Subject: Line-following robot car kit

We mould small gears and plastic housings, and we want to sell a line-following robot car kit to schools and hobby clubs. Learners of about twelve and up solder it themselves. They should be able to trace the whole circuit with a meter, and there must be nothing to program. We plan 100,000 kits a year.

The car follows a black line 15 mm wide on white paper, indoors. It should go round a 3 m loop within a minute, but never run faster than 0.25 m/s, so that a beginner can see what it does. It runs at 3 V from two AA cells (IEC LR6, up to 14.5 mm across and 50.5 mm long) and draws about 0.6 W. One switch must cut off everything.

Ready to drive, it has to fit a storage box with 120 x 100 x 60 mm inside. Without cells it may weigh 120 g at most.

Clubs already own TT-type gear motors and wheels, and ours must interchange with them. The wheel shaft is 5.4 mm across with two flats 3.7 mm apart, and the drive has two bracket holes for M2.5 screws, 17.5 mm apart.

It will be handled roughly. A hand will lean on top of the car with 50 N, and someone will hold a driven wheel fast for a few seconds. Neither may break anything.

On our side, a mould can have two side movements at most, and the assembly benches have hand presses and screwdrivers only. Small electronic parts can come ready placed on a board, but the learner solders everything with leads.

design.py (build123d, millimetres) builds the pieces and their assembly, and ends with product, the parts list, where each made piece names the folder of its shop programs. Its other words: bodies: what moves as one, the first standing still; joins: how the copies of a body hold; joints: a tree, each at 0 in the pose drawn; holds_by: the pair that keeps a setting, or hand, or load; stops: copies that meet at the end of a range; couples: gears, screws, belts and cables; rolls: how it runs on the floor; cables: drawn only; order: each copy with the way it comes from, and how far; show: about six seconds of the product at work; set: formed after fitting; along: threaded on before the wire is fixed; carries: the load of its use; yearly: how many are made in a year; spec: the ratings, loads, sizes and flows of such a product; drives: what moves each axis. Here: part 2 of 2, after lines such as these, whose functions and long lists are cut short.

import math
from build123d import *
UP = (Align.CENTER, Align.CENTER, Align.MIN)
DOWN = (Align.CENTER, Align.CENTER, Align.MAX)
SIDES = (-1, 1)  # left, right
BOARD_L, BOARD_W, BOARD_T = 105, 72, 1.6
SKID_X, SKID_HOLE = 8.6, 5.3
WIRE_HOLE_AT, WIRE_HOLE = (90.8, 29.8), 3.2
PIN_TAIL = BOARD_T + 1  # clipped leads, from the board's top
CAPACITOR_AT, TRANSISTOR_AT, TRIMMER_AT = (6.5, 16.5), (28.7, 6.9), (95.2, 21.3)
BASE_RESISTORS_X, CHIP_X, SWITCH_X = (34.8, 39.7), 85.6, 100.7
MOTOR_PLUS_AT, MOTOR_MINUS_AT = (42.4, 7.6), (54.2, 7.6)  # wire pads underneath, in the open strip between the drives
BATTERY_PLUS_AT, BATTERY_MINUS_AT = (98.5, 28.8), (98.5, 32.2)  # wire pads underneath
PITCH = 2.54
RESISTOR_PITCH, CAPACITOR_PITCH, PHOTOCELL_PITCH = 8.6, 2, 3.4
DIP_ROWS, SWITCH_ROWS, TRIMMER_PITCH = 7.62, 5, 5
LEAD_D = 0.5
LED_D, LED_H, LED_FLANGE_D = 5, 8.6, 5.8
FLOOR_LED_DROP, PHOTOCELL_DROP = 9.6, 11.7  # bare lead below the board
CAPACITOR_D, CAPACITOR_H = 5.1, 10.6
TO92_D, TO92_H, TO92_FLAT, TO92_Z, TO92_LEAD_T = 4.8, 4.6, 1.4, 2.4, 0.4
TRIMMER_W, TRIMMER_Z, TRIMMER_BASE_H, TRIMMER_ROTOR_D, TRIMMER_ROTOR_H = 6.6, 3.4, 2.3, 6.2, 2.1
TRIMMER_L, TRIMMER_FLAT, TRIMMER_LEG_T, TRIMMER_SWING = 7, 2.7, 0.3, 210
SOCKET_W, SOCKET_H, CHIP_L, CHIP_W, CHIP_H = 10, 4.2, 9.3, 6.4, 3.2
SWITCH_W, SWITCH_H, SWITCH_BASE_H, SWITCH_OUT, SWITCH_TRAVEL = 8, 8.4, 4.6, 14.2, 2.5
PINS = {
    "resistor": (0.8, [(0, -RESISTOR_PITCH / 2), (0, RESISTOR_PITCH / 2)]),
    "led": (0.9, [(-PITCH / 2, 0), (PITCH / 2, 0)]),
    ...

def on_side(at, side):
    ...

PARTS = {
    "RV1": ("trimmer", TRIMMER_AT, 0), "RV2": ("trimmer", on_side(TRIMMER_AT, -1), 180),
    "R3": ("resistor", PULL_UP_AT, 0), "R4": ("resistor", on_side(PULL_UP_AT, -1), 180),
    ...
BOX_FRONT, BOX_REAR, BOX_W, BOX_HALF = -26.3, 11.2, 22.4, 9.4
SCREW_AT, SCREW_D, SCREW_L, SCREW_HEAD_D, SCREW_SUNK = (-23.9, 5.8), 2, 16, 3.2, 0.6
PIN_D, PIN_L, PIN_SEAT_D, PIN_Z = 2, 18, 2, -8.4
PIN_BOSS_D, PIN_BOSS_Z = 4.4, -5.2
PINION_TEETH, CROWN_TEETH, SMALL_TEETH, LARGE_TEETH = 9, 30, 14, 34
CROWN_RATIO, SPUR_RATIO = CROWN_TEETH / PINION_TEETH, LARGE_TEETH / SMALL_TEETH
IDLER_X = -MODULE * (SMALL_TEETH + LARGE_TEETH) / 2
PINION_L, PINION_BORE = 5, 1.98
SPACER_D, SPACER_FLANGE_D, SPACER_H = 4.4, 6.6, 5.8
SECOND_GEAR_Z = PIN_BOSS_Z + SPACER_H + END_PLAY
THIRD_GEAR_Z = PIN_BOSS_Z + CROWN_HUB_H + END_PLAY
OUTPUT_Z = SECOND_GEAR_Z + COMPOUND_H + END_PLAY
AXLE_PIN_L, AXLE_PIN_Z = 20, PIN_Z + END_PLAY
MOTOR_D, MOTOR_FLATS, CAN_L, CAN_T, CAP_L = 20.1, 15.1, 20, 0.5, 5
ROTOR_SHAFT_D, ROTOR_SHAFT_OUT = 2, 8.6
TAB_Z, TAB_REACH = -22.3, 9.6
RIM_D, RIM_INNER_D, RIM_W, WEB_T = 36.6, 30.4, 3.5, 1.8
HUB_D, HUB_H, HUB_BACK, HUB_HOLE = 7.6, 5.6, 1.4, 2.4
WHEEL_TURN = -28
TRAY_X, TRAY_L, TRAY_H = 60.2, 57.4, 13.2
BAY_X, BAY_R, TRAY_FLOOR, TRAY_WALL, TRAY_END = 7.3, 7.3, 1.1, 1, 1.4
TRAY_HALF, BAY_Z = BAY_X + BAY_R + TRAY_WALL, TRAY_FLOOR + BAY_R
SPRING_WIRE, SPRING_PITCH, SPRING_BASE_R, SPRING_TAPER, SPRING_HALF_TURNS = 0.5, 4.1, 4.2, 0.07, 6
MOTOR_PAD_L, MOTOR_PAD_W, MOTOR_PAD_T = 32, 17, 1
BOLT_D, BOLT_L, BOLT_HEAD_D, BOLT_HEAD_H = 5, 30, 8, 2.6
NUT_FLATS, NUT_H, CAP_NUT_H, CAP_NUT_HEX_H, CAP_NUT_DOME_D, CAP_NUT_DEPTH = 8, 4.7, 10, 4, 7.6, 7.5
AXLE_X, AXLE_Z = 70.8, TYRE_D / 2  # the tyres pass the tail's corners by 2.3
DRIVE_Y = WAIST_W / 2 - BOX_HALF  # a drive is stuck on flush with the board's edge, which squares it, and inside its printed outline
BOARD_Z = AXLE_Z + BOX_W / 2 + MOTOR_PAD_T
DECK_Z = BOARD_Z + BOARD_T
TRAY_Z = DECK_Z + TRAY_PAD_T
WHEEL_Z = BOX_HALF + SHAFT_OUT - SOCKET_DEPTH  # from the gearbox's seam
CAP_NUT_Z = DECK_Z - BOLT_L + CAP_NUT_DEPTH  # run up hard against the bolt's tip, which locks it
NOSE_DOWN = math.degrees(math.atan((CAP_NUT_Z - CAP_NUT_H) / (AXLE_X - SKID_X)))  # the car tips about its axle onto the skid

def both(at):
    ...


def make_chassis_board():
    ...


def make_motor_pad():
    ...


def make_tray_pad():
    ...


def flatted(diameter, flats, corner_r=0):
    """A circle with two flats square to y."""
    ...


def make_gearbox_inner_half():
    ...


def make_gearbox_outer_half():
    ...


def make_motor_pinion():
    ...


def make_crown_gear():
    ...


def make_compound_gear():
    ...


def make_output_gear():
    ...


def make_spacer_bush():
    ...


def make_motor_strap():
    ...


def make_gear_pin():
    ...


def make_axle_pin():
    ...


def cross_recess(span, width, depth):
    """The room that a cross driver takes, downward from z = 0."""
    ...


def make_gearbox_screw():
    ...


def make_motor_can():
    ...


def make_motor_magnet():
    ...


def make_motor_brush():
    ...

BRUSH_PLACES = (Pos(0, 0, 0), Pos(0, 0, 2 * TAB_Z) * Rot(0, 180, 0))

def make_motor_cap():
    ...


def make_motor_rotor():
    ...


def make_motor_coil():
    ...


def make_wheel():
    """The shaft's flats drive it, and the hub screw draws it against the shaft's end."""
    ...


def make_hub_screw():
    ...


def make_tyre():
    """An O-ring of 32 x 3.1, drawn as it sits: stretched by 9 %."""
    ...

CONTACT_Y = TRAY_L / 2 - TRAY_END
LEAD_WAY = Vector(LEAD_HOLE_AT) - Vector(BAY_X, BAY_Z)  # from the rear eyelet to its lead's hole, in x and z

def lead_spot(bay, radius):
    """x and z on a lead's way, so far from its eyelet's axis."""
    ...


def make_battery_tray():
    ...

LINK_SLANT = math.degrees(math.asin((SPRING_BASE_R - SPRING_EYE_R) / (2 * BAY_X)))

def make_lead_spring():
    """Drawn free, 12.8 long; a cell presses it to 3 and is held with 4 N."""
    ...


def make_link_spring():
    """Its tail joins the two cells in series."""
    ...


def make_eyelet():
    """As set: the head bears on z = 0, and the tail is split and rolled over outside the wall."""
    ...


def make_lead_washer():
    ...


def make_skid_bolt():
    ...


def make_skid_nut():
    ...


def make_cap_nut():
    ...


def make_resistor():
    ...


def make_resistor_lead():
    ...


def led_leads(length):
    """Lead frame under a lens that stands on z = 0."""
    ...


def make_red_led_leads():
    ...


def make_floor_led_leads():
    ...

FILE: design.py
def make_led_lens():
    leads = led_leads(1)
    with BuildPart() as lens:
        Cylinder(LED_FLANGE_D / 2, 1, align=UP)
        Cylinder(LED_D / 2, LED_H - LED_D / 2, align=UP)
        with Locations((0, 0, LED_H - LED_D / 2)):
            Sphere(LED_D / 2)
        add(leads, mode=Mode.SUBTRACT)
    return lens.part


def make_photocell():
    with BuildPart() as cell:
        extrude(flatted(5.1, 4.3).rotate(Axis.Z, 90), 2)
        fillet(cell.faces().sort_by(Axis.Z)[-1].edges(), 0.6)
    return cell.part


def make_photocell_lead():
    with BuildPart() as lead:
        with Locations((0, PHOTOCELL_PITCH / 2)):
            Cylinder(LEAD_D / 2, PHOTOCELL_DROP + BOARD_T + 0.2, align=DOWN)
    return lead.part


def make_capacitor_can():
    with BuildPart() as can:
        with Locations((0, 0, 0.2)):
            Cylinder(CAPACITOR_D / 2 - 0.4, CAPACITOR_H - 0.4, align=UP)
            with Locations(*PINS["capacitor"][1]):
                Cylinder(LEAD_D / 2, PIN_TAIL + 0.2, align=DOWN)
    return can.part


def make_capacitor_sleeve():
    r = CAPACITOR_D / 2
    with BuildPart() as sleeve:
        Cylinder(r, CAPACITOR_H, align=UP)
        fillet(sleeve.edges().filter_by(GeomType.CIRCLE), 0.5)
        with Locations((0, 0, 1.6)):  # sealing bead
            Torus(r + 0.4, 0.6, mode=Mode.SUBTRACT)
        with Locations((0, 0, 0.2)):
            Cylinder(r - 0.4, CAPACITOR_H - 0.4, align=UP, mode=Mode.SUBTRACT)
        Hole(r - 0.9)
    return sleeve.part


def make_transistor():
    with BuildPart() as body:
        with BuildSketch(Plane.XY.offset(TO92_Z)):
            Circle(TO92_D / 2)
            with Locations((0, -TO92_FLAT)):
                Rectangle(TO92_D, TO92_D, align=(Align.CENTER, Align.MAX), mode=Mode.SUBTRACT)
        extrude(amount=TO92_H)
        chamfer(body.faces().sort_by(Axis.Z)[-1].edges(), 0.2)
    return body.part


def make_transistor_outer_lead():
    """Emitter or collector, splayed from half the pitch."""
    spine = [(PITCH, -PIN_TAIL), (PITCH, 0.2), (PITCH / 2, TO92_Z - 0.3), (PITCH / 2, TO92_Z)]
    with BuildPart() as lead:
        with BuildSketch(Plane.XZ):
            Polygon(*[(x + LEAD_D / 2, z) for x, z in spine], *[(x - LEAD_D / 2, z) for x, z in reversed(spine)], align=None)
        extrude(amount=TO92_LEAD_T / 2, both=True)
    return lead.part


def make_transistor_base_lead():
    with BuildPart() as lead:
        with Locations((0, 0, TO92_Z)):
            Box(LEAD_D, TO92_LEAD_T, TO92_Z + PIN_TAIL, align=DOWN)
    return lead.part


def make_trimmer_base():
    with BuildPart() as base:
        with BuildSketch(Plane.XY.offset(TRIMMER_Z)) as outline:
            Rectangle(TRIMMER_W, TRIMMER_L)
            chamfer(outline.vertices().group_by(Axis.Y)[-1], 1.7)
        extrude(amount=TRIMMER_BASE_H)
        fillet(base.edges().filter_by(Axis.Z), 0.4)
        with Locations((0, 0, TRIMMER_Z + 0.3)):  # room for the rotor's stem and its rolled end
            Cylinder(1.05, TRIMMER_BASE_H, align=UP, mode=Mode.SUBTRACT)
            Cylinder(1.55, 0.7, align=UP, mode=Mode.SUBTRACT)
    return base.part


def make_trimmer_legs():
    first, wiper, last = PINS["trimmer"][1]
    t, side_y = TRIMMER_LEG_T, -TRIMMER_L / 2
    with BuildPart() as legs:
        with Locations(*[(x, y, TRIMMER_Z) for x, y in (first, wiper, last)]):
            Box(1.5, t, TRIMMER_Z, align=DOWN)
            Box(0.9, t, TRIMMER_Z + PIN_TAIL, align=DOWN)
        for x, y in (first, last):  # the track's legs are clinched round the base's side
            with Locations((x, side_y, TRIMMER_Z)):
                Box(1, y - side_y, t, align=(Align.CENTER, Align.MIN, Align.MAX))
                with Locations((0, 0, -t)):
                    Box(1, t, TRIMMER_BASE_H - t, align=(Align.CENTER, Align.MAX, Align.MIN))
        with Locations((*wiper, TRIMMER_Z / 2)):  # the wiper's leg is wide, and pierced
            Box(2.6, t, TRIMMER_Z)
            Cylinder(0.6, 2 * t, rotation=(90, 0, 0), mode=Mode.SUBTRACT)
    return legs.part


def make_trimmer_rotor():
    top = TRIMMER_Z + TRIMMER_BASE_H + TRIMMER_ROTOR_H
    with BuildPart() as rotor:
        with Locations((0, 0, top)):
            Cylinder(TRIMMER_ROTOR_D / 2, TRIMMER_ROTOR_H, align=DOWN)
            fillet(rotor.faces().sort_by(Axis.Z)[-1].edges(), 0.4)
            add(cross_recess(4.6, 1, 1.7), mode=Mode.SUBTRACT)
            with Locations((0, -TRIMMER_FLAT)):  # a flat shows the setting
                Box(TRIMMER_ROTOR_D, 1, TRIMMER_ROTOR_H, align=(Align.CENTER, Align.MAX, Align.MAX), mode=Mode.SUBTRACT)
        with Locations((0, 0, TRIMMER_Z + 0.4)):
            Cylinder(1, TRIMMER_BASE_H - 0.4, align=UP)
            Cylinder(1.5, 0.6, align=UP)
    return rotor.part


def make_socket():
    """For a DIP-8 at 2.54 by 7.62."""
    with BuildPart() as socket:
        Box(4 * PITCH, SOCKET_W, SOCKET_H, align=UP)
        with Locations((0, 0, SOCKET_H)):
            Box(4 * PITCH - 2.4, 4.2, SOCKET_H, align=DOWN, mode=Mode.SUBTRACT)
        with Locations((-2 * PITCH, 0, SOCKET_H)):  # notch at pin 1
            Cylinder(0.9, 2, align=DOWN, mode=Mode.SUBTRACT)
        with Locations(*PINS["dip"][1]):
            Box(1.6, 1.1, SOCKET_H, align=UP, mode=Mode.SUBTRACT)
    return socket.part


def make_socket_contacts():
    with BuildPart() as contacts:
        with Locations(*PINS["dip"][1]):
            Box(1.6, 1.1, SOCKET_H - 0.8, align=UP)
            Box(0.6, 0.3, PIN_TAIL, align=DOWN)
            with Locations((0, 0, 0.6)):
                Box(0.5, 0.27, SOCKET_H, align=UP, mode=Mode.SUBTRACT)  # the leaves pinch a pin 0.3 thick
    return contacts.part


def make_comparator():
    with BuildPart() as chip:
        with BuildSketch(Plane.XY.offset(SOCKET_H + CHIP_H / 2)):
            Rectangle(CHIP_L, CHIP_W)
        extrude(amount=CHIP_H / 2, both=True, taper=7)
        with Locations((-CHIP_L / 2, 0, SOCKET_H + CHIP_H)):  # notch at pin 1
            Cylinder(0.9, 0.7, align=DOWN, mode=Mode.SUBTRACT)
    return chip.part


def make_comparator_pins():
    shoulder = SOCKET_H + CHIP_H / 2 + 0.15
    reach = (DIP_ROWS - CHIP_W) / 2
    with BuildPart() as pins:
        for x, y in PINS["dip"][1]:
            with Locations((x, y, shoulder)):
                Box(0.5, 0.3, shoulder - 1.2, align=DOWN)
                Box(1.4, 0.3, shoulder - SOCKET_H + 0.3, align=DOWN)
            with Locations((x, y - math.copysign(reach / 2, y), shoulder)):
                Box(1.4, reach, 0.3, align=DOWN)
    return pins.part


def make_switch_base():
    with BuildPart() as base:
        Box(SWITCH_W, SWITCH_W, SWITCH_BASE_H, align=UP)
        with Locations(*[(0, side * SWITCH_W / 2) for side in SIDES]):  # seats for the cover's flaps
            Box(SWITCH_W - 1.8, 1.2, SWITCH_BASE_H, align=UP, mode=Mode.SUBTRACT)
        with Locations((0, 0, SWITCH_BASE_H - 2.2)), GridLocations(SWITCH_W - 3.2, SWITCH_W - 0.8, 2, 2):  # catches in the flaps' windows
            Box(1.1, 0.6, 1.4, align=UP)
        with Locations((0, 0, 1.2)):
            Box(5.2, 4.8, SWITCH_BASE_H, align=UP, mode=Mode.SUBTRACT)
    return base.part


def make_switch_cover():
    with BuildPart() as cover:
        with Locations((0, 0, SWITCH_BASE_H)):
            Box(SWITCH_W, SWITCH_W, SWITCH_H - SWITCH_BASE_H, align=UP)
        fillet(cover.edges().filter_by(Axis.Z) + cover.faces().sort_by(Axis.Z)[-1].edges(), 0.3)
        for side in SIDES:  # flaps that snap over the base
            with Locations((0, side * (SWITCH_W / 2 - 0.3), SWITCH_BASE_H)):
                Box(SWITCH_W - 1.8, 0.6, SWITCH_BASE_H - 0.2, align=DOWN)
                with GridLocations(SWITCH_W - 3.2, 0, 2, 1):
                    Box(1.4, 0.6, 2.2, align=DOWN, mode=Mode.SUBTRACT)
        Box(5.2, 4.8, SWITCH_H - 0.7, align=UP, mode=Mode.SUBTRACT)
        Box(4, 3.6, SWITCH_H, align=UP, mode=Mode.SUBTRACT)
    return cover.part


def make_switch_stem():
    foot_z = 1.2 + SWITCH_TRAVEL
    with BuildPart() as stem:
        with Locations((0, 0, foot_z)):
            Box(2.9, 2, SWITCH_OUT - foot_z, align=UP)
            chamfer(stem.faces().sort_by(Axis.Z)[-1].edges(), 0.2)
            Box(3.8, 3.4, SWITCH_H + SWITCH_TRAVEL - foot_z, align=UP)
            Box(5, 4.6, SWITCH_H - 0.7 - foot_z, align=UP)  # slider, held under the cover
    return stem.part


def make_switch_pins():
    with BuildPart() as pins:
        with Locations(*PINS["switch"][1]):
            Box(0.3, 0.6, PIN_TAIL, align=DOWN)
    return pins.part


# ---------------------------------------------------------------- placing

def meshed(angle, teeth, other_teeth, toward):
    """The angle of a gear that lies in the direction toward from a gear standing at angle."""
    return toward + 180 + 180 / other_teeth - (angle - toward) * teeth / other_teeth


THIRD_TURN = meshed(WHEEL_TURN, LARGE_TEETH, SMALL_TEETH, 180)
SECOND_TURN = meshed(THIRD_TURN, LARGE_TEETH, SMALL_TEETH, 0)
CROWN_TURN = meshed(SECOND_TURN, LARGE_TEETH, SMALL_TEETH, 180)
PINION_TURN = 180 / PINION_TEETH - 90 - (CROWN_TURN - 180) * CROWN_RATIO

TILT = Rot(0, -NOSE_DOWN, 0)
CHASSIS = Pos(AXLE_X, 0, AXLE_Z) * TILT * Pos(-AXLE_X, 0, -AXLE_Z)
DRIVES = [CHASSIS * Pos(AXLE_X, side * DRIVE_Y, AXLE_Z) * Rot(-90 * side, 0, 0) for side in SIDES]
MOTORS = [drive * Location(Plane.YZ.offset(BOX_FRONT)) for drive in DRIVES]
WHEELS = [drive * Pos(0, 0, WHEEL_Z) * Rot(0, 0, WHEEL_TURN) for drive in DRIVES]
TRAY = CHASSIS * Pos(TRAY_X, 0, TRAY_Z)


def contact(bay, end):
    """On the inner face of an end wall, z into the bay; bay -1 is the front one."""
    return TRAY * Pos(bay * BAY_X, end * CONTACT_Y, BAY_Z) * Rot(90 * end, 0, 0)


def on_top(*refs):
    return [CHASSIS * Pos(*PARTS[ref][1], DECK_Z) * Rot(0, 0, PARTS[ref][2]) for ref in refs]


def hanging(drop, *refs):
    return [CHASSIS * Pos(*PARTS[ref][1], BOARD_Z - drop) * Rot(180, 0, 0) for ref in refs]


def both_ends(places):
    return [place * Rot(0, 0, turn) for place in places for turn in (0, 180)]


RESISTORS = {"51R": ("R5", "R6", "R11", "R12"), "1k": ("R7", "R8"), "3k3": ("R3", "R4"), "100R": ("R9", "R10")}

if __name__ == "__main__":
    board, motor_pad, tray_pad, tray = make_chassis_board(), make_motor_pad(), make_tray_pad(), make_battery_tray()
    inner_half, outer_half, strap = make_gearbox_inner_half(), make_gearbox_outer_half(), make_motor_strap()
    pinion, crown, compound, output = make_motor_pinion(), make_crown_gear(), make_compound_gear(), make_output_gear()
    spacer, pin, screw, wheel, tyre = make_spacer_bush(), make_gear_pin(), make_gearbox_screw(), make_wheel(), make_tyre()
    can, magnet, cap, brush, rotor, coil = make_motor_can(), make_motor_magnet(), make_motor_cap(), make_motor_brush(), make_motor_rotor(), make_motor_coil()
    eyelet, resistor, resistor_lead, lens = make_eyelet(), make_resistor(), make_resistor_lead(), make_led_lens()
    assembly = Compound(children=[
        CHASSIS * Pos(0, 0, BOARD_Z) * board,  # Chassis board-1
        *[CHASSIS * Pos(AXLE_X + BOX_FRONT + 0.5 + MOTOR_PAD_L / 2, side * DRIVE_Y, BOARD_Z - MOTOR_PAD_T) * motor_pad for side in SIDES],  # Motor pad
        *[drive * Rot(180, 0, 0) * inner_half for drive in DRIVES],  # Gearbox inner half
        *[drive * outer_half for drive in DRIVES],  # Gearbox outer half
        *[drive * Pos(IDLER_X, 0, PIN_Z) * pin for drive in DRIVES],  # Gear pin
        *[drive * Pos(0, 0, AXLE_PIN_Z + AXLE_PIN_L) * Rot(180, 0, 0) * make_axle_pin() for drive in DRIVES],  # Axle pin
        *[drive * Pos(*at, BOX_HALF - SCREW_SUNK) * screw for drive in DRIVES for at in both(SCREW_AT)],  # Gearbox screw
        *[drive * Pos(IDLER_X, 0, PIN_BOSS_Z) * Rot(0, 0, CROWN_TURN) * crown for drive in DRIVES],  # Crown gear
        *[drive * Pos(0, 0, PIN_BOSS_Z + SPACER_H) * Rot(180, 0, 0) * spacer for drive in DRIVES],  # Spacer bush
        *[drive * Pos(x, 0, z) * Rot(0, 0, turn) * compound for drive in DRIVES for x, z, turn in ((0, SECOND_GEAR_Z, SECOND_TURN), (IDLER_X, THIRD_GEAR_Z, THIRD_TURN))],  # Compound gear
        *[drive * Pos(0, 0, OUTPUT_Z) * Rot(0, 0, WHEEL_TURN) * output for drive in DRIVES],  # Output gear
        *[motor * Pos(0, 0, ROTOR_SHAFT_OUT - PINION_L) * Rot(0, 0, PINION_TURN) * pinion for motor in MOTORS],  # Motor pinion
        *[motor * can for motor in MOTORS],  # Motor can
        *[motor * Rot(0, 0, turn) * magnet for motor in MOTORS for turn in (0, 180)],  # Motor magnet
        *[motor * cap for motor in MOTORS],  # Motor cap
        *[motor * place * brush for motor in MOTORS for place in BRUSH_PLACES],  # Motor brush
        *[motor * rotor for motor in MOTORS],  # Motor rotor
        *[motor * Rot(0, 0, turn) * coil for motor in MOTORS for turn in (0, 120, 240)],  # Motor coil
        *[drive * strap for drive in DRIVES],  # Motor strap
        *[place * wheel for place in WHEELS],  # Wheel
        *[place * Pos(0, 0, RIM_W / 2) * tyre for place in WHEELS],  # Tyre
        *[place * Pos(0, 0, HUB_H) * make_hub_screw() for place in WHEELS],  # Hub screw
        CHASSIS * Pos(TRAY_X, 0, DECK_Z) * Rot(0, 0, 90) * tray_pad,  # Tray pad-1
        TRAY * tray,  # Battery tray-1
        contact(1, 1) * Rot(0, 0, 90) * make_lead_spring(),  # Lead spring-1
        contact(1, -1) * Rot(0, 0, 180 - LINK_SLANT) * make_link_spring(),  # Link spring-1
        contact(-1, 1) * make_lead_washer(),  # Lead washer-1
        *[contact(bay, end) * Pos(0, 0, SPRING_WIRE) * eyelet for bay, end in ((-1, 1), (1, 1), (1, -1))],  # Eyelet
        CHASSIS * Pos(SKID_X, 0, DECK_Z) * Rot(0, 0, 20) * make_skid_bolt(),  # Skid bolt-1
        CHASSIS * Pos(SKID_X, 0, BOARD_Z - NUT_H) * Rot(0, 0, 30) * make_skid_nut(),  # Skid nut-1
        CHASSIS * Pos(SKID_X, 0, CAP_NUT_Z) * Rot(180, 0, 30) * make_cap_nut(),  # Cap nut-1
        *[place * resistor for place in on_top(*RESISTORS["51R"])],  # Resistor 51R
        *[place * resistor_lead for place in both_ends(on_top(*RESISTORS["51R"]))],  # Resistor 51R lead
        *[place * resistor for place in on_top(*RESISTORS["1k"])],  # Resistor 1k
        *[place * resistor_lead for place in both_ends(on_top(*RESISTORS["1k"]))],  # Resistor 1k lead
        *[place * resistor for place in on_top(*RESISTORS["3k3"])],  # Resistor 3k3
        *[place * resistor_lead for place in both_ends(on_top(*RESISTORS["3k3"]))],  # Resistor 3k3 lead
        *[place * resistor for place in on_top(*RESISTORS["100R"])],  # Resistor 100R
        *[place * resistor_lead for place in both_ends(on_top(*RESISTORS["100R"]))],  # Resistor 100R lead
        *[place * lens for place in on_top("D1", "D2")],  # Red LED
        *[place * make_red_led_leads() for place in on_top("D1", "D2")],  # Red LED leads
        *[place * lens for place in hanging(FLOOR_LED_DROP, "D4", "D5")],  # Floor LED
        *[place * make_floor_led_leads() for place in hanging(FLOOR_LED_DROP, "D4", "D5")],  # Floor LED leads
        *[place * make_photocell() for place in hanging(PHOTOCELL_DROP, "R13", "R14")],  # Photocell
        *[place * make_photocell_lead() for place in both_ends(hanging(PHOTOCELL_DROP, "R13", "R14"))],  # Photocell lead
        *[place * make_capacitor_can() for place in on_top("C1", "C2")],  # Capacitor can
        *[place * make_capacitor_sleeve() for place in on_top("C1", "C2")],  # Capacitor sleeve
        *[place * make_transistor() for place in on_top("Q1", "Q2")],  # Transistor
        *[place * make_transistor_outer_lead() for place in both_ends(on_top("Q1", "Q2"))],  # Transistor outer lead
        *[place * make_transistor_base_lead() for place in on_top("Q1", "Q2")],  # Transistor base lead
        *[place * make_trimmer_base() for place in on_top("RV1", "RV2")],  # Trimmer base
        *[place * make_trimmer_legs() for place in on_top("RV1", "RV2")],  # Trimmer legs
        *[place * make_trimmer_rotor() for place in on_top("RV1", "RV2")],  # Trimmer rotor
        on_top("U1")[0] * make_socket(),  # Socket-1
        on_top("U1")[0] * make_socket_contacts(),  # Socket contacts-1
        on_top("U1")[0] * make_comparator(),  # Comparator-1
        on_top("U1")[0] * make_comparator_pins(),  # Comparator pins-1
        on_top("SW1")[0] * make_switch_base(),  # Switch base-1
        on_top("SW1")[0] * make_switch_cover(),  # Switch cover-1
        on_top("SW1")[0] * make_switch_stem(),  # Switch stem-1
        on_top("SW1")[0] * make_switch_pins(),  # Switch pins-1
    ])


# ---------------------------------------------------------------- product

YELLOW, WHITE, BLACK = "#f2d91f plastic", "white plastic", "black plastic"
MOTOR = "small brushed DC motor 130 with knurled shaft, 3 to 6 V, 4800 rpm and 0.5 A stalled at 3 V"
SWITCH = "PCB latching push switch 8 x 8, self-locking, 2 poles, 0.5 A"
TRIMMER = "trimmer potentiometer RM-065, 10k"
WIRE_D = 1.1  # 0.14 mm2, good for 1.5 A
SIDE_NAMES = {-1: "left", 1: "right"}
FORWARD = [0, -1, 0]  # a wheel that turns about this rolls the car toward its nose


def spot(*at):
    """A point of the level chassis, as the car stands."""
    return [round(v, 4) for v in (CHASSIS * Pos(*at)).position]


def along(*way):
    """A direction of the level chassis, as the car stands."""
    return [round(v, 6) for v in (TILT * Pos(*way)).position]


ABOVE, BELOW, AHEAD, ASTERN = along(0, 0, 1), along(0, 0, -1), along(-1, 0, 0), along(1, 0, 0)


def made(folder, material, finish, **more):
    return {"folder": folder, "material": material, "finish": finish, **more}


def unit(name, parts):
    """The parts of one bought unit: material, finish and grams of each."""
    return {piece: {"bought": name, "material": material, "finish": finish, "grams": grams} for piece, (material, finish, grams) in parts.items()}


def thread(male, d, pitch, start, end):
    return [{"male": male, "d": d, "pitch": pitch, "from": [0, 0, start], "to": [0, 0, end]}]


def copies(piece, *numbers):
    return [f"{piece}-{n}" for n in numbers]


def nth(n, piece, count):
    """The copies of a piece in the nth unit that has count of them; drive 1 is the left one."""
    return copies(piece, *range((n - 1) * count + 1, n * count + 1))


def drive_bodies(n, side):
    name = SIDE_NAMES[side]
    second, third = nth(n, "Compound gear", 2)
    return {
        f"{name} wheel": [f"Output gear-{n}", f"Axle pin-{n}", f"Wheel-{n}", f"Tyre-{n}", f"Hub screw-{n}"],
        f"{name} third gear": [third],
        f"{name} second gear": [second],
        f"{name} crown gear": [f"Crown gear-{n}"],
        f"{name} rotor": [f"Motor rotor-{n}", *nth(n, "Motor coil", 3), f"Motor pinion-{n}"],
    }


def drive_joints(side):
    axes = (("wheel", 0, FORWARD), ("third gear", IDLER_X, FORWARD), ("second gear", 0, FORWARD), ("crown gear", IDLER_X, FORWARD), ("rotor", BOX_FRONT, ASTERN))
    return [{"name": f"{SIDE_NAMES[side]} {body}", "type": "hinge", "on": "frame", "moves": f"{SIDE_NAMES[side]} {body}", "at": spot(AXLE_X + x, side * DRIVE_Y, AXLE_Z), "axis": axis} for body, x, axis in axes]


def drive_couples(n, side):
    name = SIDE_NAMES[side]
    second, third = nth(n, "Compound gear", 2)
    stages = (("third gear", "wheel", -SPUR_RATIO, third, f"Output gear-{n}"), ("second gear", "third gear", -SPUR_RATIO, second, third),
              ("crown gear", "second gear", -SPUR_RATIO, f"Crown gear-{n}", second), ("rotor", "crown gear", side * CROWN_RATIO, f"Motor pinion-{n}", f"Crown gear-{n}"))
    return [{"follows": f"{name} {a}", "drive": f"{name} {b}", "ratio": ratio, "between": pair} for a, b, ratio, *pair in stages]


def drive_joins(n):
    return [
        [f"Gear pin-{n}", f"Gearbox inner half-{n}", "press"],
        [f"Axle pin-{n}", f"Output gear-{n}", "press"],
        [f"Motor pinion-{n}", f"Motor rotor-{n}", "press"],
        *[[f"Motor strap-{n}", f"Gearbox {half} half-{n}", "snap"] for half in ("inner", "outer")],
        *[[f"Motor pad-{n}", other, "glue"] for other in (f"Gearbox inner half-{n}", f"Gearbox outer half-{n}", "Chassis board-1")],
        [f"Tyre-{n}", f"Wheel-{n}", "press"],  # its own stretch holds it in the groove
    ]


def put(parts, way, travel):
    return {"put": parts, "from": way, "travel": travel}


def drive_steps(n, side):
    name, out = SIDE_NAMES[side], [0, side, 0]
    second, third = nth(n, "Compound gear", 2)
    motor = [f"Motor can-{n}", f"Motor cap-{n}", f"Motor rotor-{n}", *nth(n, "Motor magnet", 2), *nth(n, "Motor brush", 2), *nth(n, "Motor coil", 3)]
    return [
        {"group": f"{name} motor", "steps": [{"put": motor}, put([f"Motor pinion-{n}"], ASTERN, 8)]},
        {"group": f"{name} tyred wheel", "steps": [{"put": [f"Wheel-{n}"]}, put([f"Tyre-{n}"], out, 10)]},
        {"group": f"{name} drive", "steps": [
            {"put": [f"Gearbox inner half-{n}"]},
            put([f"Gear pin-{n}", f"Axle pin-{n}"], out, 14),  # the axle pin stands loose in its bearing until the output gear is pressed on
            *[put([part], out, 20) for part in (f"Crown gear-{n}", f"Spacer bush-{n}", second, third, f"Output gear-{n}")],
            put([f"Gearbox outer half-{n}"], out, 24),
            put(nth(n, "Gearbox screw", 2), out, 20),
            put([f"@{name} motor"], AHEAD, 24),
            put([f"Motor strap-{n}"], AHEAD, 28),
            put([f"Motor pad-{n}"], ABOVE, 8),
            put([f"@{name} tyred wheel"], out, 10),
            put([f"Hub screw-{n}"], out, 10),
        ]},
        put([f"@{name} drive"], BELOW, 30),
    ]


def wire(colour, *points):
    return {"d": WIRE_D, "finish": f"{colour} plastic", "through": [["frame", spot(*at), along(*way)] for at, way in points]}


def motor_wires(side):
    """From the two tabs on the motor's inner flat to the pads between the drives, with slack enough to swap them."""
    x, y = AXLE_X + BOX_FRONT + TAB_Z, side * (DRIVE_Y - MOTOR_FLATS / 2 + 0.9)
    under, reach = BOARD_Z - WIRE_D / 2, TAB_REACH - 1
    plus, minus = on_side(MOTOR_PLUS_AT, side), on_side(MOTOR_MINUS_AT, side)
    return [
        wire("red", ((x, y, AXLE_Z + reach), (0, -side, 0)), ((x + 1.5, side * 5, AXLE_Z + 4.5), (0.4, -side * 0.6, -0.7)), ((x + 8, side * 2.5, AXLE_Z + 0.5), (1, 0, 0)),
             ((plus[0] - 6, side * 5, AXLE_Z + 6.5), (0.6, side * 0.3, 1)), ((*plus, under), (1, side * 0.2, 0.2))),
        wire("black", ((x, y, AXLE_Z - reach), (0, -side, 0)), ((x + 7, side * 6, AXLE_Z - reach + 1), (1, 0, 0.2)),
             ((minus[0] - 8.5, side * 4.5, AXLE_Z + 3.5), (0.6, 0, 1)), ((*minus, under), (1, side * 0.3, 0.4))),
    ]


def battery_lead(colour, bay, pad, lane_y):
    """From under an eyelet, out along its slot in the end wall, down the board's hole and up to its pad."""
    start, out = [(TRAY_X + x, y, TRAY_Z + z) for (x, z), y in ((lead_spot(bay, 3), CONTACT_Y + WIRE_D / 2), (lead_spot(bay, 4.2), TRAY_L / 2 + 1))]
    u, w, _ = LEAD_WAY.normalized()
    drop = (WIRE_HOLE_AT[0], WIRE_HOLE_AT[1] + bay * 0.65)
    return wire(colour, (start, (bay * u, 1, w)), (out, (bay * u, 3, w)),
                ((out[0] + 3.3, lane_y, DECK_Z + 3.7 + bay * 0.5), (1, 0, -0.3)), ((drop[0] - 5, drop[1], DECK_Z + 4), (1, 0, 0)), ((*drop, DECK_Z - 1), (0, 0, -1)),
                ((*drop, BOARD_Z - 1), (0, 0, -1)), (((drop[0] + pad[0]) / 2, (drop[1] + pad[1]) / 2, BOARD_Z - 4.8), (pad[0] - drop[0], pad[1] - drop[1], 0)),
                ((*pad, BOARD_Z - WIRE_D / 2), (0, 0, 1)))


# Soldered parts, lowest first: the body of each, and what goes through the board
TOP_UNITS = [
    *[([f"Resistor {value}-{n}"], nth(n, f"Resistor {value} lead", 2)) for value, refs in RESISTORS.items() for n in range(1, len(refs) + 1)],
    (["Socket-1"], ["Socket contacts-1"]),
    *[([f"Transistor-{n}"], [f"Transistor base lead-{n}", *nth(n, "Transistor outer lead", 2)]) for n in (1, 2)],
    *[([f"Trimmer base-{n}", f"Trimmer rotor-{n}"], [f"Trimmer legs-{n}"]) for n in (1, 2)],
    *[([f"Red LED-{n}"], [f"Red LED leads-{n}"]) for n in (1, 2)],
    *[([f"Capacitor sleeve-{n}"], [f"Capacitor can-{n}"]) for n in (1, 2)],
    (["Switch base-1", "Switch cover-1", "Switch stem-1"], ["Switch pins-1"]),
]
HANGING_UNITS = [
    *[([f"Photocell-{n}"], nth(n, "Photocell lead", 2)) for n in (1, 2)],
    *[([f"Floor LED-{n}"], [f"Floor LED leads-{n}"]) for n in (1, 2)],
]
TINNED = ("copper", "tin")

product = {
    "name": "D2-1 line-following robot car",
    "yearly": 100000,
    "pieces": {
        "Chassis board": made("chassis_board", "FR4", "#0b6394 plastic"),
        "Motor pad": made("motor_pad", "foam", WHITE),
        "Gearbox inner half": made("gearbox_inner_half", "ABS", YELLOW),
        "Gearbox outer half": made("gearbox_outer_half", "ABS", YELLOW),
        "Crown gear": made("crown_gear", "acetal (POM)", WHITE),
        "Spacer bush": made("spacer_bush", "acetal (POM)", WHITE),
        "Compound gear": made("compound_gear", "acetal (POM)", WHITE),
        "Output gear": made("output_gear", "acetal (POM)", WHITE),
        "Motor pinion": made("motor_pinion", "PA6", WHITE),
        "Motor strap": made("motor_strap", "TPU", "clear", flexible=True),
        "Wheel": made("wheel", "ABS", YELLOW),
        "Tray pad": made("tray_pad", "foam", WHITE),
        "Battery tray": made("battery_tray", "ABS", WHITE),
        "Lead spring": made("lead_spring", "spring steel", "nickel", flexible=True),
        "Link spring": made("link_spring", "spring steel", "nickel", flexible=True),
        "Tyre": {"bought": "silicone O-ring 32 x 3.1", "material": "silicone", "finish": "black rubber", "grams": 1},
        "Hub screw": {"bought": "TAPPING 2.2x7", "finish": "nickel"},
        "Gear pin": {"bought": "steel axle pin 2 x 18, one end knurled", "material": "steel", "finish": "steel", "grams": 0.44},
        "Axle pin": {"bought": "steel axle pin 2 x 20, one end finely knurled", "material": "steel", "finish": "steel", "grams": 0.49},
        "Gearbox screw": {"bought": "countersunk cross-head screw for plastics 2 x 16", "material": "steel", "finish": "zinc steel", "grams": 0.35, "threads": thread(True, SCREW_D, -0.8, -1, -SCREW_L)},
        "Eyelet": {"bought": "brass contact eyelet 2.5 x 3.5", "material": "brass", "finish": "brass", "grams": 0.15, "set": True},
        "Lead washer": {"bought": "ISO7089 M2.5", "material": "brass", "finish": "brass"},

        "Skid bolt": {"bought": "cross-recessed round head screw M5 x 30", "material": "steel", "finish": "nickel", "grams": 4.6, "threads": thread(True, BOLT_D, 0.8, 0, -BOLT_L)},
        "Skid nut": {"bought": "ISO4032 M5", "finish": "nickel"},
        "Cap nut": {"bought": "cap nut M5, 8 across flats, 10 high, bored 7.5 deep", "material": "steel", "finish": "nickel", "grams": 2.5, "threads": thread(False, BOLT_D, 0.8, 0, CAP_NUT_DEPTH)},
        **unit(MOTOR, {"Motor can": ("steel", "zinc steel", 5.6), "Motor magnet": ("ferrite", "dark grey plastic", 2.1), "Motor cap": ("nylon", BLACK, 1.2),
                       "Motor brush": ("phosphor bronze", "brass", 0.06), "Motor rotor": ("steel", "steel", 4), "Motor coil": ("copper", "copper", 0.55)}),
        **{piece: entry for value in RESISTORS for piece, entry in unit(f"metal film resistor {value}, 0.25 W", {
            f"Resistor {value}": ("ceramic", "#58b4e0 paint", 0.08), f"Resistor {value} lead": (*TINNED, 0.009)}).items()},
        **unit("red LED 5 mm, 30 mA", {"Red LED": ("epoxy", "#d8201a plastic", 0.2), "Red LED leads": (*TINNED, 0.05)}),
        **unit("red LED 5 mm with clear lens, 30 mA", {"Floor LED": ("epoxy", "clear", 0.2), "Floor LED leads": (*TINNED, 0.08)}),
        **unit("CdS photoresistor GL5516, 5 mm", {"Photocell": ("ceramic", "#d9825a paint", 0.12), "Photocell lead": (*TINNED, 0.025)}),
        **unit("electrolytic capacitor 100 uF 25 V, 5 x 11", {"Capacitor can": ("aluminium", "aluminium", 0.35), "Capacitor sleeve": ("PET", BLACK, 0.05)}),
        **unit("PNP transistor S8550, TO-92", {"Transistor": ("epoxy", BLACK, 0.14), "Transistor outer lead": (*TINNED, 0.01), "Transistor base lead": (*TINNED, 0.01)}),
        **unit(TRIMMER, {"Trimmer base": ("nylon", "#1f78e0 plastic", 0.12), "Trimmer legs": (*TINNED, 0.05), "Trimmer rotor": ("nylon", WHITE, 0.08)}),
        **unit("IC socket DIP-8", {"Socket": ("PBT", BLACK, 0.3), "Socket contacts": ("phosphor bronze", "tin", 0.12)}),
        **unit("dual comparator LM393, DIP-8", {"Comparator": ("epoxy", BLACK, 0.38), "Comparator pins": (*TINNED, 0.1)}),
        **unit(SWITCH, {"Switch base": ("nylon", BLACK, 0.3), "Switch cover": ("nylon", "#a9adb3 plastic", 0.25), "Switch stem": ("acetal", WHITE, 0.2), "Switch pins": ("brass", "tin", 0.02)}),
    },
    "bodies": {"frame": ["Chassis board-1"], **drive_bodies(1, -1), **drive_bodies(2, 1), "switch stem": ["Switch stem-1"], "right trimmer": ["Trimmer rotor-1"], "left trimmer": ["Trimmer rotor-2"]},
    "joins": [
        *drive_joins(1), *drive_joins(2),
        ["Tray pad-1", "Chassis board-1", "glue"], ["Battery tray-1", "Tray pad-1", "glue"],
        *[[eyelet, "Battery tray-1", "stake"] for eyelet in copies("Eyelet", 1, 2, 3)],
        ["Eyelet-2", "Lead spring-1", "stake"], ["Eyelet-3", "Link spring-1", "stake"],
        *[[lead, "Chassis board-1", "solder"] for _, leads in TOP_UNITS + HANGING_UNITS for lead in leads],
        ["Comparator pins-1", "Socket contacts-1", "press"],  # plugged into spring contacts, and comes out again
    ],
    "joints": [
        *drive_joints(-1), *drive_joints(1),
        {"name": "switch", "type": "slide", "on": "frame", "moves": "switch stem", "at": spot(SWITCH_X, 0, DECK_Z + SWITCH_OUT), "axis": BELOW, "range": [0, SWITCH_TRAVEL], "holds_by": ["Switch stem-1", "Switch cover-1"]},
        *[{"name": f"{SIDE_NAMES[side]} trimmer", "type": "hinge", "on": "frame", "moves": f"{SIDE_NAMES[side]} trimmer", "at": spot(*on_side(TRIMMER_AT, side), DECK_Z + TRIMMER_Z), "axis": ABOVE,
           "range": [-TRIMMER_SWING / 2, TRIMMER_SWING / 2], "holds_by": [f"Trimmer rotor-{n}", f"Trimmer base-{n}"]} for n, side in ((1, 1), (2, -1))],
    ],
    "stops": [{"joint": "switch", "at": 0, "between": ["Switch stem-1", "Switch cover-1"]}, {"joint": "switch", "at": SWITCH_TRAVEL, "between": ["Switch stem-1", "Switch base-1"]}],
    "couples": [*drive_couples(1, -1), *drive_couples(2, 1)],
    # At 3 V: 4800 rpm / 47.7 = 100 rpm, or 0.21 m/s; 1.3 mN m stalled x 47.7 x 0.65 = 0.04 N m
    "drives": [{"joint": f"{SIDE_NAMES[side]} wheel", "by": [f"Motor can-{n}", f"Motor rotor-{n}"], "rated": 0.01, "peak": 0.04, "speed": 600, "brake": False} for n, side in ((1, -1), (2, 1))],
    "rolls": {"along": [-1, 0, 0], "wheels": [["left wheel", "Tyre-1"], ["right wheel", "Tyre-2"]]},
    "carries": [{"on": ["Battery tray-1"], "newtons": 0.5}],  # two AA cells
    # Supply: one rail, 3 V from two AA cells in the tray (the car is sold without them); 0.2 A running, 0.6 A with a wheel stalled.
    #   Red lead: front eyelet to J1.1, then through the resettable fuse F1 (0.75 A). Black lead: lead spring to J1.2. The link spring joins the cells.
    #   C4 (100 uF) lies across the rail at the inlet and C3 (100 nF) at U1 pin 8; both trimmers are fed from C4, on a track that carries no motor current.
    # Stop: SW1 breaks the minus line to everything: one pole the return of both motors (0.48 A with one stalled), the other that of all the rest (0.08 A).
    # Right motor M1: driver Q1 (S8550) from U1 pin 1, flyback diode D6, red and black wire from the right pads between the drives; 0.5 A stalled.
    # Left motor M2: driver Q2 from U1 pin 7, flyback diode D7, red and black wire from the left pads between the drives; 0.5 A stalled.
    #   The left drive is the right one turned over, so red on each upper tab runs the rotors opposite ways and both wheels forward.
    # There is no brake, encoder or fan.
    "cables": [battery_lead("red", -1, BATTERY_PLUS_AT, 32.2), battery_lead("black", 1, BATTERY_MINUS_AT, 33.5), *motor_wires(-1), *motor_wires(1)],
    # The battery leads go under their eyelets before these are set, and the motor wires on their tabs before the drives are stuck on; all wires are soldered before the floor sensors go in
    "order": [
        {"put": ["Chassis board-1"]},
        *[put(body + leads, ABOVE, 12) for body, leads in TOP_UNITS],
        put(["Skid bolt-1"], ABOVE, 34), put(["Skid nut-1"], BELOW, 32), put(["Cap nut-1"], BELOW, 10),
        {"group": "battery holder", "steps": [
            {"put": ["Battery tray-1"]},
            put(["Lead spring-1"], [0, -1, 0], 10), put(["Link spring-1"], [0, 1, 0], 10), put(["Lead washer-1"], [0, -1, 0], 10),
            put(copies("Eyelet", 1, 2), [0, -1, 0], 18), put(["Eyelet-3"], [0, 1, 0], 10),
            put(["Tray pad-1"], BELOW, 8),
        ]},
        put(["@battery holder"], ABOVE, 20),
        *drive_steps(1, -1), *drive_steps(2, 1),
        *[put(body + leads, BELOW, 18) for body, leads in HANGING_UNITS],
        put(["Comparator-1", "Comparator pins-1"], ABOVE, 10),
    ],
    "show": [
        {"move": {"switch": SWITCH_TRAVEL}, "seconds": 0.4}, {"move": {"switch": 1.5}, "light": True, "seconds": 0.3},
        {"move": {"roll": 150}, "seconds": 1.5, "steady": True},
        {"move": {"left wheel": 180}, "seconds": 0.7}, {"move": {"right wheel": 180}, "seconds": 0.7},
        {"move": {"roll": 300}, "seconds": 1.5, "steady": True},
        {"move": {"switch": SWITCH_TRAVEL}, "seconds": 0.3}, {"move": {"switch": 0}, "light": False, "seconds": 0.3},
    ],
    "spec": {"grams": 104, "volts": 3, "watts": 0.6, "size": [BOARD_L, None, None],
             "loads": [{"on": "Battery tray-1", "newtons": 50}, *[{"joint": f"{name} wheel", "newton_metres": 0.04} for name in SIDE_NAMES.values()]]},  # a hand on the tray; a stalled wheel
}
